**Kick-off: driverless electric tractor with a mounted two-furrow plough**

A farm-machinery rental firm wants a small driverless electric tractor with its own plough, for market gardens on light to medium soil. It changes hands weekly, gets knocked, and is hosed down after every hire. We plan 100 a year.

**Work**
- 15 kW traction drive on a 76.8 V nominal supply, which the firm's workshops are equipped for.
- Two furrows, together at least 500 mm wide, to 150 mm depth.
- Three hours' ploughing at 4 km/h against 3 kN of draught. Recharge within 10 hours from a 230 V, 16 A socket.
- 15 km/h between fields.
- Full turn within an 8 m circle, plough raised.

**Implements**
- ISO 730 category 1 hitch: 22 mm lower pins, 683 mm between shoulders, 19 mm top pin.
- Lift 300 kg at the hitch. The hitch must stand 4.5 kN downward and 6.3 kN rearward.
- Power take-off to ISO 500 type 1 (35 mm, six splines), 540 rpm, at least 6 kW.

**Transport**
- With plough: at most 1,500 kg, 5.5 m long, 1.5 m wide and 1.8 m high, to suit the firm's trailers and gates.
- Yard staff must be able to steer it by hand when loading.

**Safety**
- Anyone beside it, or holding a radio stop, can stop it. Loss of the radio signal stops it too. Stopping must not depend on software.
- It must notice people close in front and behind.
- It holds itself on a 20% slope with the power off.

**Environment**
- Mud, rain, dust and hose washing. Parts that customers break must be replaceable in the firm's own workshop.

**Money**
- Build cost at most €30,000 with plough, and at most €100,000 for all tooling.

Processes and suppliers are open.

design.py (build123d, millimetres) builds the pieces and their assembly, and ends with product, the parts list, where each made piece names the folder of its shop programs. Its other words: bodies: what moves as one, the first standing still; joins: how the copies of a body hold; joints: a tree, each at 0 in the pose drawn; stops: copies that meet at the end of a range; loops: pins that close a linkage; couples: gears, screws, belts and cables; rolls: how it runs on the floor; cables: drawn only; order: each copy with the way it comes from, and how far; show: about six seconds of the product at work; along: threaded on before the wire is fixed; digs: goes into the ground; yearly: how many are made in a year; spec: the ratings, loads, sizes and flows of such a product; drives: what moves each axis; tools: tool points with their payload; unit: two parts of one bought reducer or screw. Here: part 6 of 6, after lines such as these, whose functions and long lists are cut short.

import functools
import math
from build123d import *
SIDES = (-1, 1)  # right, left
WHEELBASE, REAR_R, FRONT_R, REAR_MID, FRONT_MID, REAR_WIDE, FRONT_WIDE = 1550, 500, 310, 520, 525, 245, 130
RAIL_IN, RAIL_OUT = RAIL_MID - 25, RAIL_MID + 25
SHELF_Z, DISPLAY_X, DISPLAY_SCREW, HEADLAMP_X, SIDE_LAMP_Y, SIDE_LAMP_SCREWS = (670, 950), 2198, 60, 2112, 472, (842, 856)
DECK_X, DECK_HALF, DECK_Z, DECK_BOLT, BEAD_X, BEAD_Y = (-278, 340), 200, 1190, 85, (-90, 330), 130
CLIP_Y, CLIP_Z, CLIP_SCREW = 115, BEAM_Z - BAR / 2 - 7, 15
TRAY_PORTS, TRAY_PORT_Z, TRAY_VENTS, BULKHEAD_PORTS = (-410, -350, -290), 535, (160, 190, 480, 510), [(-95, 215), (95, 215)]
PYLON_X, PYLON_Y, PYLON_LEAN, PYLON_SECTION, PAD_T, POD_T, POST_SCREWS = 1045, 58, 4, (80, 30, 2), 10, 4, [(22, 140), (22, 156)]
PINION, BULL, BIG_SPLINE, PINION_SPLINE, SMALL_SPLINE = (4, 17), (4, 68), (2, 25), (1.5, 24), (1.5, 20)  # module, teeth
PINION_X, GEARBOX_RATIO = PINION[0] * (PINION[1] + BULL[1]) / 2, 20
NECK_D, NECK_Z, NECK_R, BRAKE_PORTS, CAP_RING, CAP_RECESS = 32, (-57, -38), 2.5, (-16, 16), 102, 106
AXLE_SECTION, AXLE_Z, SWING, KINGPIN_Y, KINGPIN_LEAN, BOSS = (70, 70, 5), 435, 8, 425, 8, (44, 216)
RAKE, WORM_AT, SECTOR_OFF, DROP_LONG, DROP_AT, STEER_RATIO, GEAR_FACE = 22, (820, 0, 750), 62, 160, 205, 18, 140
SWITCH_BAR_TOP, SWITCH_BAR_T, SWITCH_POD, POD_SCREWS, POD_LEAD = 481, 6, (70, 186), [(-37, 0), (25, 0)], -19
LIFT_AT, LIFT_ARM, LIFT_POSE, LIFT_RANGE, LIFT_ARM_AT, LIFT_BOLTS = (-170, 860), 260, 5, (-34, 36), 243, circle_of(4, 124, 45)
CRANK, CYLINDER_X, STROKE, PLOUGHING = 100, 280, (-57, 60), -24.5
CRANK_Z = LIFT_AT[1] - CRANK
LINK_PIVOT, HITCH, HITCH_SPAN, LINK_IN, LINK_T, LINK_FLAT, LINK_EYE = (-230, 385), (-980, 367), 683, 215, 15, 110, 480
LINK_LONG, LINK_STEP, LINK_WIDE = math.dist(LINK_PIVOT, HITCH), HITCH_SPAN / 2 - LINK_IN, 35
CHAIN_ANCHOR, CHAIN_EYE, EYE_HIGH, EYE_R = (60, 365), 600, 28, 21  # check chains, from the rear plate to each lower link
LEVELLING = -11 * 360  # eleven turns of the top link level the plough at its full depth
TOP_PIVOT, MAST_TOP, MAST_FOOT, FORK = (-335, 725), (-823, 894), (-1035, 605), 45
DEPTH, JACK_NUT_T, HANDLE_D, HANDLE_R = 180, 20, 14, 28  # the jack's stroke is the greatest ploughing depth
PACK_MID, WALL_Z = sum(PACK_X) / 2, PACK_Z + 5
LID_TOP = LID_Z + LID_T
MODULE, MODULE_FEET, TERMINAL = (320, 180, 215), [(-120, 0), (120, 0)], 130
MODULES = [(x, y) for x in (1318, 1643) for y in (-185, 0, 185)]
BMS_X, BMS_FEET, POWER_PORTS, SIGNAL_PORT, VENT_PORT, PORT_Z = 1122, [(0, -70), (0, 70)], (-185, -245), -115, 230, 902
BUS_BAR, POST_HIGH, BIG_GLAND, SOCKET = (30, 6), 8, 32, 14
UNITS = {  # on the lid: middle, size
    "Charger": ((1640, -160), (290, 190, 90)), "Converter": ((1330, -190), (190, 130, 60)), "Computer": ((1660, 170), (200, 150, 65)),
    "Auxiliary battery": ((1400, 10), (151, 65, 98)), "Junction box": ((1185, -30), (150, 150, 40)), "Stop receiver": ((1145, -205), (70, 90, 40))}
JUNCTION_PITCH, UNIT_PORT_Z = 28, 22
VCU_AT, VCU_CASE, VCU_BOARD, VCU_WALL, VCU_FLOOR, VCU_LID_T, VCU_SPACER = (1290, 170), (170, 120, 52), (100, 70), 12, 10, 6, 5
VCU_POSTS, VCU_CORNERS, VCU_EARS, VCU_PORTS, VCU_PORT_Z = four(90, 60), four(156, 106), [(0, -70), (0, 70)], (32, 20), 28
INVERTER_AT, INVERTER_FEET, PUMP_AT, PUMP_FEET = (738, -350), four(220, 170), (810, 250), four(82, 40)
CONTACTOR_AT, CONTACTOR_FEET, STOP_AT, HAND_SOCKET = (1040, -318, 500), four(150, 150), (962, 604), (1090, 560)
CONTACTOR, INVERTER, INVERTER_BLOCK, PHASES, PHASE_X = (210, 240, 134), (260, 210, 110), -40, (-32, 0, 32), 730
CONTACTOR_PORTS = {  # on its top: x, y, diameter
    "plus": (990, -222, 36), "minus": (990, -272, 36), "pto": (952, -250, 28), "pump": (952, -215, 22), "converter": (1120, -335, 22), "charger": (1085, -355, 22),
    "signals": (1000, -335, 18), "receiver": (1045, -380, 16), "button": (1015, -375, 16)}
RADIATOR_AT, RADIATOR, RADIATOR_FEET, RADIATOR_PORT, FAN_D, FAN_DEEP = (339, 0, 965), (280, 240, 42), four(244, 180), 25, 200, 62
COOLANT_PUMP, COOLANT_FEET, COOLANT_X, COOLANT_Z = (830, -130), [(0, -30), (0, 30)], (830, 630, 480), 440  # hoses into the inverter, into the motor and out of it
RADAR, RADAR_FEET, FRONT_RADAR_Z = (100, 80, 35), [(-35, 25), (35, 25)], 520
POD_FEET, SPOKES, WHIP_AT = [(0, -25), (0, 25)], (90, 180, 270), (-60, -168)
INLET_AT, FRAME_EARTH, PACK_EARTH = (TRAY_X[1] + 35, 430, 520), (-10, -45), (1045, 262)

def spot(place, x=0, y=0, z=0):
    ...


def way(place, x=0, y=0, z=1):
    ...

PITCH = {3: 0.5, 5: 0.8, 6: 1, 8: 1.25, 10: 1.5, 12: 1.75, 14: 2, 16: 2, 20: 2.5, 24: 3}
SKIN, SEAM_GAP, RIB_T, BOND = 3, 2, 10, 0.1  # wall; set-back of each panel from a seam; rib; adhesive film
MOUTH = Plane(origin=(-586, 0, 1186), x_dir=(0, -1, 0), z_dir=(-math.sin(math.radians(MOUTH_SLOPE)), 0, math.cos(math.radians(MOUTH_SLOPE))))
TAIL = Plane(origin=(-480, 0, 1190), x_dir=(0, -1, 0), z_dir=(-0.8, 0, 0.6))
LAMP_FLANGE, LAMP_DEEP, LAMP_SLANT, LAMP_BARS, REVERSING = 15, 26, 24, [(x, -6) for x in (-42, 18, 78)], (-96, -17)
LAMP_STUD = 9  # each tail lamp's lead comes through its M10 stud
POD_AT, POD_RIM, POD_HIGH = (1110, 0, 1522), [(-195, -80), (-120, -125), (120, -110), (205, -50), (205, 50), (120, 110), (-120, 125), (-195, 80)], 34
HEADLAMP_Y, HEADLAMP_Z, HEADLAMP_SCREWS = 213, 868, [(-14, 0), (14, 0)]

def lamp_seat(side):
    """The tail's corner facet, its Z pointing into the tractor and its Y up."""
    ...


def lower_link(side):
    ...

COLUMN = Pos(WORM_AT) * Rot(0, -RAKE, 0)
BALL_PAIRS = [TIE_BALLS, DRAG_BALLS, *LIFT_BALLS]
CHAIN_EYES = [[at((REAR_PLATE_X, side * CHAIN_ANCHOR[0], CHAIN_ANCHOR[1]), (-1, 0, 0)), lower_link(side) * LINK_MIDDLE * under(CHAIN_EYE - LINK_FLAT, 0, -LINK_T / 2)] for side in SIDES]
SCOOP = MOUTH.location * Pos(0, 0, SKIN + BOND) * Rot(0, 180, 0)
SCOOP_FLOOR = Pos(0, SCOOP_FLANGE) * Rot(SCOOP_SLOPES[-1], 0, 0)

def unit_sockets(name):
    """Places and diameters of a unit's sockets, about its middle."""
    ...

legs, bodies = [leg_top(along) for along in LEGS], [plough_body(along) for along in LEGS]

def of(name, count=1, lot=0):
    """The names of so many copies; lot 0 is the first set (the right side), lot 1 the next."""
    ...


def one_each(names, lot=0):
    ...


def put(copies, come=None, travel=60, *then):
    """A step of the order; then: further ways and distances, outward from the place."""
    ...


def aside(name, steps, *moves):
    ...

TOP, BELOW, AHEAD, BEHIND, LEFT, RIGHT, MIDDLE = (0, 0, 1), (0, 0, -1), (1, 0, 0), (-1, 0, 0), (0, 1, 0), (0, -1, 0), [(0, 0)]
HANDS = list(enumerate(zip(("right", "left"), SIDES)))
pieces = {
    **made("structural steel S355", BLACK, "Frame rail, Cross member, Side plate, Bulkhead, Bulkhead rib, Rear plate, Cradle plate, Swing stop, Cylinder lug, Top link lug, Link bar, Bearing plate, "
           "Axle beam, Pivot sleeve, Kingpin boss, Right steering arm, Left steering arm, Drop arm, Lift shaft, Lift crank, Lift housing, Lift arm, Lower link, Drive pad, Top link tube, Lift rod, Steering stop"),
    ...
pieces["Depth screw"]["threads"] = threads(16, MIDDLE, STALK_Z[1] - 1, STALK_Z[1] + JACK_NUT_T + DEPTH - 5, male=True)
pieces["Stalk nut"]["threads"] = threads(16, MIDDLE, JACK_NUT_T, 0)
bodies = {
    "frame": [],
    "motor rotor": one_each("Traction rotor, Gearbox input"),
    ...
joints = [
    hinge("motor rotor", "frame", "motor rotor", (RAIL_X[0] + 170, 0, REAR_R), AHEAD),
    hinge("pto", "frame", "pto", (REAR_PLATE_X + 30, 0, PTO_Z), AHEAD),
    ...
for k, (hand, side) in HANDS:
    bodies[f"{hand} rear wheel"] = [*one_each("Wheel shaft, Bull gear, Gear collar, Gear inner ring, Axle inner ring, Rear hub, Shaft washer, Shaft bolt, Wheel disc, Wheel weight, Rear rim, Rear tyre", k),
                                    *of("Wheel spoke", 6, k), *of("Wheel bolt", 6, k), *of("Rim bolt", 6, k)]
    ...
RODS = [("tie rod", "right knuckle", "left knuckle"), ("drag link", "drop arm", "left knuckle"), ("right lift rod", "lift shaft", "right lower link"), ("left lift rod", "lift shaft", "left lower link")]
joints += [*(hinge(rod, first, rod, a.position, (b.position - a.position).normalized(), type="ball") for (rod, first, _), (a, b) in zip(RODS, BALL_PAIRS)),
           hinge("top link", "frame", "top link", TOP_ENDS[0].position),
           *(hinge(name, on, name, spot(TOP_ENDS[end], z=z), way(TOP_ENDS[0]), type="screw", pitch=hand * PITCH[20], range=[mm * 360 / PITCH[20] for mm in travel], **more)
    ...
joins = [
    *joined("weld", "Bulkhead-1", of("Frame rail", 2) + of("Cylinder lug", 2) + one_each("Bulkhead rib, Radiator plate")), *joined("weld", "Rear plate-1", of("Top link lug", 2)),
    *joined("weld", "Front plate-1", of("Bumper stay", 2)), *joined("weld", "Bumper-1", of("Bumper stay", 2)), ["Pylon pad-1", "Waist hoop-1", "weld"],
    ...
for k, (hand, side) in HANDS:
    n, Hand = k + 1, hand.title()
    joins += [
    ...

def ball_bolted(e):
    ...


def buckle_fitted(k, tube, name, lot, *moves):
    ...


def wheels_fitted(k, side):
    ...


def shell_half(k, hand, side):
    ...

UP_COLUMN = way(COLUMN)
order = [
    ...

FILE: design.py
    *(step for k, (_, side) in HANDS for out in [(0, side, 0)] for step in (
        *aside(f"lower link {k + 1}", [put(of("Lower link", 1, k)), *(put(one_each("Link boss, Link ball", 2 * k + end), out) for end in (0, 1)),
                                       put(f"Chain eye-{2 * k + 2}", way(CHAIN_EYES[k][1]))], out, 64), put(f"Chain eye-{2 * k + 1}", BEHIND),
        *(put(one_each("Linch pin, Linch ring", k + end), BEHIND, 45) for end in (0, 2)),
        *buckle_fitted(k, "Lift rod", "Lift rod", k, out, 40), *ball_bolted(4 + 2 * k), *ball_bolted(5 + 2 * k))),
    # shell
    put(of("Deck spacer", 2), TOP), put("Deck plate-1", TOP), put(of("Deck bead", 2), TOP), put(of("Deck bolt", 2), TOP, 90), put(of("Deck nut", 2), BELOW, 20),
    *aside("shell", [
        put("Nose-1"), put("Light guide-1", AHEAD), *(step for k, (hand, side) in HANDS for step in shell_half(k, hand, side)), put("Rib splice-1", BEHIND),
        put("Display-1", BEHIND, 290, TOP, 700), put(of("Display screw", 2), BELOW), put("Tail panel-1", TAIL.z_dir), put("Tail hood-1", TOP),
        *aside("scoop", [put("Scoop-1"), put("Scoop backing-1", way(SCOOP * SCOOP_FLOOR)), put(of("Scoop screw", 4), -way(SCOOP * SCOOP_FLOOR), 20, MOUTH.z_dir, 130),
                         put(of("Scoop fin", 5), MOUTH.z_dir, 130)], MOUTH.z_dir, 140),
        *(step for k, (hand, side) in HANDS for inward in [way(lamp_seat(side))] for step in aside(f"{hand} tail lamp", [
            put(f"{hand.title()} lamp housing-1"), put(of("Tail light bar", 3, k) + one_each("Reversing lamp, Lamp trim", k), -inward), put(of("Lamp washer", 4, k), inward),
            put(of("Lamp nut", 4, k), inward)], -inward, 60))], TOP, 1000),
    *(step for name, out in (("Rib bolt", (AHEAD, 48)), ("Rib nut", (BEHIND, 15))) for step in (
        put(of(name, 8), *out, BELOW, 70, BEHIND, 900),
        *(put(of(name, 2, first + k), *out, (0, -side, 0), *rest) for first, rest in ((4, (45, TOP, 600)), (6, (100, BELOW, 800))) for k, (_, side) in HANDS))),
    put(of("Grab rail", 2), TOP, 110), put(of("Grab rail screw", 8), BELOW, 45),
    put("Whip antenna-1", TOP), put("Deck nut-3", BELOW, 20),
    *aside("dash", [put("Dash-1"), put(of("Dash lug", 2) + of("Dash foot", 2), BELOW)], UP_COLUMN, 200), put(one_each("Steering wheel, Wheel trim"), UP_COLUMN), put("Column pin-2", way(COLUMN, -1, 0, 0)),
    *aside("pylon", [put("Pylon foot-1"), put(of("Pylon post", 2), TOP), put("Pod base-1", TOP), put(of("Pod grommet", 2) + of("Satellite antenna"), TOP), put(of("Pod screw", 2, 1), BELOW),
                     put(one_each("Screen, Camera"), BELOW), put(of("Pod screw", 2) + of("Pod screw", 2, 2), TOP), put(of("Pylon screw", 2), RIGHT), put(of("Pylon screw", 2, 1), LEFT),
                     *aside("pod cap", [put("Pod cap-1"), put(of("Pod post", 3), BELOW)], TOP, 60), put(of("Pod cap screw", 3), BELOW)], TOP, 160),
    put(of("Pylon bolt", 4), TOP, 25, AHEAD, 50, TOP, 150, AHEAD, 400),
    *aside("bonnet", [put("Bonnet-1"), put(of("Rear hook", 2) + of("Front hook", 2) + of("Bonnet lug", 2), BELOW)], (1, 0, 0.25), 40, TOP, 90, AHEAD, 500),
    *(step for k, (_, side) in HANDS for step in (put(of("Bonnet bolt", 1, k), AHEAD, 65, TOP, 120), put(of("Bonnet nut", 1, k), BEHIND, 20, (0, -side, 0), 55, TOP, 100))),
    *(step for k, (_, side) in HANDS for step in wheels_fitted(k, side)),
]


def lead(d, finish, *corners, ends_on="frame"):
    """A cable or hose along straights, eased round each corner."""
    points, through = [Vector(c) for c in corners], []
    for a, b in zip(points, points[1:]):
        bends, along = (a is not points[0], b is not points[-1]), (b - a).normalized()
        ease = along * min(4 * d, (b - a).length / max(sum(bends), 1) - 1)
        through += [["frame", a + ease * bends[0], along], ["frame" if bends[1] else ends_on, b - ease * bends[1], along]]
    return {"d": d, "finish": finish, "through": through}


def plug(name, k, out=0):
    """The mouth of a socket of one of the units on the lid, or a point so far out from it."""
    return spot(Pos(*UNITS[name][0], LID_TOP) * unit_sockets(name)[k][0], z=SOCKET + out)


def branch(socket, d, *corners, **more):
    """A cable from one of the sockets on top of the junction box: five rows from the back, each from the right."""
    x, y, _ = mouth = plug("Junction box", 3 + socket)
    return lead(d, SHEATH, mouth, (x, y, Vector(corners[0]).Z), *corners, **more)


def over_contactor(port, z=CONTACTOR_AT[2] + CONTACTOR[2] + SOCKET):
    return (*CONTACTOR_PORTS[port][:2], z)


def over_brake(side, port, z=REAR_R + 82):
    return (PINION_X + BRAKE_PORTS[port], side * (RAIL_OUT - 27), z)


def check_chain(hand, eyes):
    a, b = (spot(eye, z=EYE_HIGH) for eye in eyes)
    along = (b - a).normalized()
    return {"d": 10, "finish": "zinc steel", "through": [["frame", a + along * EYE_R, along], [f"{hand} lower link", b - along * EYE_R, along]]}


def behind_lamp(side, lamp, z):
    return spot(lamp_seat(side), side * lamp[0], lamp[1], LAMP_DEEP - SKIN + LAMP_STUD + z)


# Rails
#   230 V: inlet, 16 A; 3 x 2.5 mm2 to the charger. Frame and battery box each have an earth screw of their own.
#   76.8 V: six modules in series, 314 Ah, on bus bars of 180 mm2; the service plug with its 630 A fuse between the fourth and fifth; two 150 mm2 cables to the
#           800 A contactor unit. All loads take 380 A at their ratings; their peaks add up to 644 A, which the battery manager holds to 600 A over CAN.
#   13.8 V: converter, 72 A on 2 x 16 mm2, backed by the auxiliary battery; fused in the junction box, which is also the CAN hub.
#   SAFE, 13.8 V, 5 A: from the safety relay in the contactor unit. Both stop buttons, the stop receiver, the radars' contacts and
#           the hand control's hold-to-run switch, or the cap that bridges its socket, lie in series in its loop;
#           when one opens, so do the contactor and this rail, without any software: the brake valve dumps its oil and the springs apply the brakes.
# Loads and inputs: driver; cable
#   traction motor, 390 A peak: inverter, 450 A; two 70 mm2 in, three 50 mm2 out. Resolver and thermistor: inverter; 8 cores
#   PTO motor, 200 A peak: its own inverter; 2 x 25 mm2 with CAN from the contactor unit
#   pump motor, 40 A: a relay in the contactor unit, on SAFE and controller Q4; 2 x 6 mm2
#   brake, raise and lower/float valves, 1.4 A each: SAFE and controller Q1, Q2 and Q3; 4 x 1 mm2. Held open, the lower/float valve lets the plough ride on its gauge wheel
#   steering motor, 42 A, and its encoder: its own driver; 2 x 6 mm2 with CAN from the junction box
#   head, side and tail lamps, 3.2 A: a relay in the junction box, on controller Q5; 2 x 0.75 mm2 each
#   safety relay's enable: controller Q6; state of the stop loop: the controller's input; both, with SAFE and the radars' contacts, in the contactor unit's 8 cores
#   right stop button: in the contactor unit. Left stop button and stop receiver: 4 cores each to that unit. Whip: coaxial cable to the stop receiver
#   hand control: 13.8 V, CAN and the stop loop from the contactor unit's socket, by its own cable
#   radiator fan, 6 A: its thermostat; 2 x 1.5 mm2. Coolant pump, 3 A, and gearbox shift and lock, 3 A: their own drivers; 4 cores with CAN each
#   lift position sensor: the controller's analogue input; 3 cores. Pod buttons: the keypads; 2 cores
#   battery manager, inverter, keypads, display, computer, radars: 13.8 V and CAN; 4 cores each, the radars 6. Camera, screen and satellite antenna: computer
POWER, SHEATH, EARTH, PLUS = "orange rubber", "black rubber", "green rubber", WALL_Z + MODULE[2] + POST_HIGH + BUS_BAR[1] / 2
STOP_LEAD_Z = 715  # the left stop button's cable crosses above the drop arm's sweep
INVERTER_SIDE, RADIATOR_FACE, RADIATOR_TANKS = INVERTER_AT[1] + INVERTER[1] / 2, RADIATOR_AT[0] + RADIATOR[2] + 22, [RADIATOR_AT[2] + side * (RADIATOR[1] / 2 - 18) for side in SIDES]
cables = [
    lead(22, POWER, (1173, POWER_PORTS[0], PLUS), (1150, POWER_PORTS[0], PLUS), (1112, POWER_PORTS[0], PORT_Z), (990, POWER_PORTS[0], PORT_Z), over_contactor("plus", 730), over_contactor("plus")),
    lead(22, POWER, (1758, 185, PLUS), (1700, 185, PLUS), (1600, 120, PLUS), (1320, 120, PLUS), (1320, POWER_PORTS[1], PLUS), (1150, POWER_PORTS[1], PLUS), (1112, POWER_PORTS[1], PORT_Z),
         (990, POWER_PORTS[1], PORT_Z), over_contactor("minus", 730), over_contactor("minus")),
    lead(10, SHEATH, (INLET_AT[0], 416, INLET_AT[2] + 3), (INLET_AT[0], 335, INLET_AT[2] + 3), (1040, 335, 700), (1040, 335, 1030), (1520, 335, 1030), (1520, 60, 1030), plug("Charger", 1, 60), plug("Charger", 1)),
    lead(4, EARTH, (INLET_AT[0], 416, 512), (INLET_AT[0], 399, 512), (940, 399, 482), (940, 423, 482)),
    lead(4, EARTH, (947, 423, 475), (947, 320, 475), (1005, 310, 690), (1045, 300, 694), (PACK_EARTH[0], PACK_EARTH[1] + 8, WALL_Z + 2)),
    *(lead(4, SHEATH, (BMS_X, y / 4 - x / 50, 837), (BMS_X, y / 4 - x / 50, 930), (1230, y - x / 50, 930), (x + 40, y - x / 50, 930), (x + 40, y - x / 50, 902)) for x, y in MODULES),
    *(lead(d, finish, (CONTACTOR_AT[0] - CONTACTOR[0] / 2 - SOCKET, y, TRAY_PORT_Z), (INVERTER_AT[0] + INVERTER_BLOCK + SOCKET, y, TRAY_PORT_Z))
      for y, d, finish in zip(TRAY_PORTS, (14, 14, 6), (POWER, POWER, SHEATH))),
    *(lead(13, POWER, (PHASE_X, INVERTER_SIDE + SOCKET, COOLANT_Z - y), (PHASE_X, y, COOLANT_Z - y), (PHASE_X, y, 624), (652 + SOCKET, y, 624)) for y in PHASES),
    lead(6, SHEATH, (678, INVERTER_SIDE + SOCKET, 480), (678, -84 - SOCKET, 480)),
    lead(16, POWER, over_contactor("pto"), over_contactor("pto", 712), (700, -250, 712), (540, -95, 712), (60, -95, 712), (-60, -20, 715), (-60, -20, 653)),
    lead(10, POWER, over_contactor("pump"), over_contactor("pump", 682), (952, -50, 682), (952, -50, 468), (810, -50, 468), (810, 10, 468)),
    *(lead(10, POWER, over_contactor(port), over_contactor(port, z), (UNITS[name][0][0], CONTACTOR_PORTS[port][1], z), plug(name, 0))
      for name in ("Converter", "Charger") for port, z in [(name.lower(), LID_TOP + UNIT_PORT_Z)]),
    lead(13, SHEATH, plug("Converter", 1), plug("Converter", 1, 46), plug("Junction box", 0)),
    lead(6, SHEATH, plug("Auxiliary battery", 0), plug("Auxiliary battery", 0, 24), plug("Junction box", 1, 26) + (0, 55, 0), plug("Junction box", 1, 26), plug("Junction box", 1)),
    lead(12, SHEATH, plug("Junction box", 2), (1135, VCU_AT[1], LID_TOP + VCU_PORT_Z), (VCU_AT[0] - VCU_CASE[0] / 2 - 5 - SOCKET, VCU_AT[1], LID_TOP + VCU_PORT_Z)),
    lead(7, SHEATH, *((VCU_AT[0] + VCU_CASE[0] / 2 + 5 + SOCKET + x, VCU_AT[1], LID_TOP + VCU_PORT_Z) for x in (0, 40)), plug("Computer", 0, 40), plug("Computer", 0)),
    *(lead(d, SHEATH, (VCU_AT[0] + side * (VCU_CASE[0] / 2 - 9), VCU_AT[1], LID_TOP + VCU_PORT_Z), (VCU_AT[0] + side * (VCU_BOARD[0] / 2 - 5), VCU_AT[1], LID_TOP + VCU_FLOOR + VCU_SPACER + 7))
      for d, side in zip((9, 5), SIDES)),  # from the controller's sockets to its board
    # stop loop
    branch(0, 8, (1020, -110, 1040), (1020, -345, 1000), over_contactor("signals", 720), over_contactor("signals")),
    branch(5, 5, plug("Stop receiver", 2, 30), plug("Stop receiver", 2)),
    lead(6, SHEATH, plug("Stop receiver", 0), plug("Stop receiver", 0, 30), (1060, -350, 1000), over_contactor("receiver", 880), over_contactor("receiver")),
    lead(6, SHEATH, (STOP_AT[0], INLET_AT[1] - 20, STOP_AT[1]), (STOP_AT[0], 295, STOP_AT[1]), (STOP_AT[0], 295, STOP_LEAD_Z), (1018, 240, STOP_LEAD_Z), (1018, -190, STOP_LEAD_Z), (1018, -300, 690),
         over_contactor("button", 690), over_contactor("button")),
    lead(3, SHEATH, plug("Stop receiver", 1), plug("Stop receiver", 1, 93), (1040, -100, 1095), (950, -100, 1095), (420, 2 - CLIP_Y, CLIP_Z), (40, 2 - CLIP_Y, CLIP_Z), (*WHIP_AT, 1140), (*WHIP_AT, DECK_Z - 14)),
    branch(17, 6, (1890, 30, 1090), (2030, 95, 700), (2084, 95, 655), (2084, 95, FRONT_RADAR_Z - 15), (2084, RADAR[0] / 2 + SOCKET, FRONT_RADAR_Z - 15)),
    branch(12, 6, (950, -45, 1100), (-200, -95, 1100), (-292, -95, 1092), (-292, -RADAR[0] / 2 - SOCKET, 1092)),
    # 13.8 V and CAN
    branch(1, 9, (900, -80, 1040), (829, -170, 880), (829, -170, 775)),
    branch(2, 6, (1035, -30, 1028), (1035, SIGNAL_PORT, PORT_Z), (1138, SIGNAL_PORT, PORT_Z), (1138, -92, 865), (1138, -92, 837)),
    branch(3, 6, (945, 95, 1028), (945, 95, 500), (895, 130, 490), (895, 250, 490), (875, 250, 490)),
    branch(4, 5, (975, 70, 1036), (975, 70, 600), (890, -95, 500), (890, COOLANT_PUMP[1], 420), (865, COOLANT_PUMP[1], 420)),
    branch(6, 5, (950, -70, 1056), (520, -78, 735), (300, -78, 735), (170, -70, 712), (170, -22, 712), ends_on="barrel"),
    branch(8, 5, (950, 70, 1050), (520, 78, 735), (290, 78, 735), (290, 78, 621)),
    branch(9, 6, (950, 100, 1044), (440, 30, CLIP_Z), (220, 0, CLIP_Z), (220, 0, RADIATOR_AT[2]), (RADIATOR_AT[0] - FAN_DEEP - SOCKET, 0, RADIATOR_AT[2])),
    branch(18, 6, plug("Computer", 1, 30) + (0, 0, 100), plug("Computer", 1, 30), plug("Computer", 1)),
    branch(22, 6, (1880, -30, 1062), (2080, 0, 800), (2180, 0, 800)),
    *(cable for side in SIDES for cable in (
        branch(12 + side, 5, (900, side * 60, 1068), *(spot(COLUMN, SWITCH_POD[0] + POD_LEAD, side * SWITCH_POD[1], z) for z in (300, SWITCH_BAR_TOP + 26))),
        lead(2, SHEATH, *(spot(COLUMN, SWITCH_POD[0] + x, side * (SWITCH_POD[1] - y), SWITCH_BAR_TOP + z) for x, y, z in ((4, 13.3, 19), (-14, 3, 19), (-14, 3, 26)))),
        branch(12 + 2 * side, 4, (950, side * 115, 1080), (420, side * (CLIP_Y + 2), CLIP_Z), (-340, side * (CLIP_Y + 2), CLIP_Z), *(behind_lamp(side, REVERSING, z) for z in (40, 0))),
        *(lead(2.5, SHEATH, behind_lamp(side, a, 0), behind_lamp(side, a, 11), behind_lamp(side, b, 11), behind_lamp(side, b, 0)) for a, b in zip([REVERSING, *LAMP_BARS], LAMP_BARS)),
        branch(17 + 2 * side, 5, (1510, side * 365, 1080), (1510, side * 365, 849), (1510, side * (SIDE_LAMP_Y - 12), 849)),
        branch(22 + side, 5, (1880, side * 70, 1062), (2020, side * 100, HEADLAMP_Z), (2050, side * HEADLAMP_Y, HEADLAMP_Z), (HEADLAMP_X - 25, side * HEADLAMP_Y, HEADLAMP_Z)))),
    # from the computer up the pylon
    *(lead(d, SHEATH, plug("Computer", k), plug("Computer", k, 30), plug("Computer", k, 30) + (0, 0, rise), (1038, y, LID_TOP + UNIT_PORT_Z + rise), (1067, y, top[0][2]), *top) for k, d, y, rise, top in (
        (2, 4, -62, 140, [(1040, -45, 1541), (1040, 0, 1541), (1040, 0, POD_AT[2] + 2)]), (3, 3, -54, 150, [(1095, -62, 1537), (1095, -45, 1537)]),
        (4, 4, PYLON_Y, 160, [(1172, PYLON_Y, 1541), (1172, 0, 1541), (1172, 0, POD_AT[2] + 2)]))),
    # hoses from the valve block to the cylinder, and to the left brake and on to the right
    lead(12, SHEATH, (745, 240, 500), (700, 240, 500), (700, 110, 500), (700, 110, 716), (150, 105, 716), (150, 22, 716), ends_on="barrel"),
    lead(8, SHEATH, (745, 265, 480), (680, 265, 480), (680, 106, 480), (680, 98, 700), (290, 98, 700), over_brake(1, 1, 660), over_brake(1, 1)),
    lead(8, SHEATH, over_brake(1, 0), over_brake(1, 0, 660), over_brake(-1, 0, 660), over_brake(-1, 0)),
    # coolant: pump, inverter, motor, radiator, pump
    lead(18, SHEATH, (COOLANT_X[0], COOLANT_PUMP[1] - 67, COOLANT_Z), (COOLANT_X[0], INVERTER_SIDE + 22, COOLANT_Z)),
    lead(18, SHEATH, (COOLANT_X[1], INVERTER_SIDE + 22, COOLANT_Z), (COOLANT_X[1], -125, COOLANT_Z)),
    lead(18, SHEATH, (COOLANT_X[2], -RADIATOR_PORT, 633), (COOLANT_X[2], -RADIATOR_PORT, RADIATOR_TANKS[1]), (RADIATOR_FACE, -RADIATOR_PORT, RADIATOR_TANKS[1])),
    lead(18, SHEATH, (RADIATOR_FACE, RADIATOR_PORT, RADIATOR_TANKS[0]), (520, RADIATOR_PORT, RADIATOR_TANKS[0]), (520, RADIATOR_PORT, 675), (690, -100, 655), (COOLANT_X[0], -100, 640), (COOLANT_X[0], -100, 483)),
    # check chains of 8 mm, 550 long, so that they tighten as the links rise; drawn as straight cords, without slack and shackles
    *(check_chain(hand, CHAIN_EYES[k]) for k, (hand, _) in HANDS),
]

product = {
    "name": "Driverless electric tractor with two-furrow plough",
    "yearly": 100,
    "pieces": pieces,
    "bodies": bodies,
    "joins": joins,
    "joints": joints,
    "loops": [*({"between": [rod, last], "type": "ball", "at": b.position, "axis": way(b)} for (rod, _, last), (_, b) in zip(RODS, BALL_PAIRS)),
              {"between": ["ram", "lift shaft"], "at": (LIFT_AT[0], 0, CRANK_Z), "axis": LEFT},
              *({"between": ["top link tail", "plough"], "at": (MAST_TOP[0], side * FORK / 4, MAST_TOP[1]), "axis": LEFT} for side in SIDES),
              {"between": ["left lower link", "plough"], "at": spot(lower_link(1), LINK_LONG, 0, LINK_STEP), "axis": LEFT}],
    # The gearbox is coupled in its low range with the differential locked; unlocked, the two wheels turn apart in a bend
    "couples": [{"follows": "right pinion", "drive": "right rear wheel", "ratio": -BULL[1] / PINION[1], "between": one_each("Pinion shaft, Bull gear")},
                {"follows": "motor rotor", "drive": "right pinion", "ratio": GEARBOX_RATIO, "between": one_each("Gearbox input, Gearbox output"), "unit": True},
                {"follows": "left pinion", "drive": "motor rotor", "ratio": 1 / GEARBOX_RATIO, "between": ["Gearbox output-2", "Gearbox input-1"], "unit": True},
                {"follows": "left rear wheel", "drive": "left pinion", "ratio": -PINION[1] / BULL[1], "between": one_each("Bull gear, Pinion shaft", 1)},
                {"follows": "steering wheel", "drive": "steering", "ratio": STEER_RATIO, "between": one_each("Steering worm, Sector shaft"), "unit": True},
                {"follows": "depth", "drive": "depth crank", "ratio": PITCH[16] / 360, "between": one_each("Stalk nut, Depth screw")}],
    "stops": [*({"joint": "axle swing", "at": side * SWING, "between": ["Axle beam-1", f"Swing stop-{k + 1}"]} for k, (_, side) in HANDS),
              {"joint": "depth", "at": 0, "between": one_each("Stalk nut, Depth stop pin")}, {"joint": "depth", "at": DEPTH, "between": one_each("Stalk nut, Depth screw")}],
    # Rear axle: 48 N m (88 at peak) x 80 x 0.9; the one motor drives both wheels, and its torque is listed on the right one
    # Lift: 16 MPa on 63 mm at the crank's least arm, 79 mm; 6 l a minute
    "drives": [{"joint": "right rear wheel", "by": one_each("Traction stator, Traction rotor"), "rated": 3450, "peak": 6300, "speed": 337, "brake": True},
               {"joint": "steering", "by": one_each("Steering gear, Sector shaft"), "rated": 500, "peak": 700, "speed": 20},
               {"joint": "lift", "by": one_each("Cylinder barrel, Cylinder rod"), "rated": 3000, "peak": 3900, "speed": 19, "brake": True},
               {"joint": "pto", "by": one_each("PTO motor, PTO stub"), "rated": 130, "peak": 260, "speed": 3240}],
    "tools": [{"on": "Hitch bar-1", "at": (HITCH[0], 0, HITCH[1]), "payload_kg": 300}],
    "rolls": {"along": AHEAD, "driven_by": "right rear wheel",
              "wheels": [*([f"{hand} {end} wheel", f"{end.title()} tyre-{k + 1}"] for k, (hand, _) in HANDS for end in ("rear", "front")), ["gauge wheel", "Gauge rim-1"]]},
    "digs": [*(c for name in ("Landside", "Share", "Frog rib", "Frog plate", "Frog side", "Frog saddle", "Leg", "Mouldboard") for c in of(name, 2)),
             *of("Share screw", 6), *of("Mouldboard screw", 8), *of("Landside screw", 4)],
    "cables": cables,
    "order": order,
    "show": [{"light": True, "seconds": 0.2},
             {"move": {"depth crank": DEPTH * 360 / PITCH[16], "lift": PLOUGHING, "top link nut": LEVELLING, "turnbuckle": LEVELLING, "top link tail": -LEVELLING}, "seconds": 1},
             {"move": {"right rear wheel": 150}, "seconds": 2}, {"move": {"lift": LIFT_RANGE[1]}, "seconds": 1.3}, {"move": {"steering": 42, "axle swing": 0, "pto": 720}, "seconds": 1.3},
             {"move": {"steering": 0, "axle swing": 0, "lift": PLOUGHING}, "seconds": 1.3}, {"move": {"right rear wheel": 240}, "seconds": 1.2}],
    "spec": {"grams": 1415000, "volts": 76.8, "watts": 15000, "loads": [{"on": "Hitch bar-1", "newtons": 4500, "way": BELOW}, {"on": "Hitch bar-1", "newtons": 6300, "way": BEHIND}]},
}
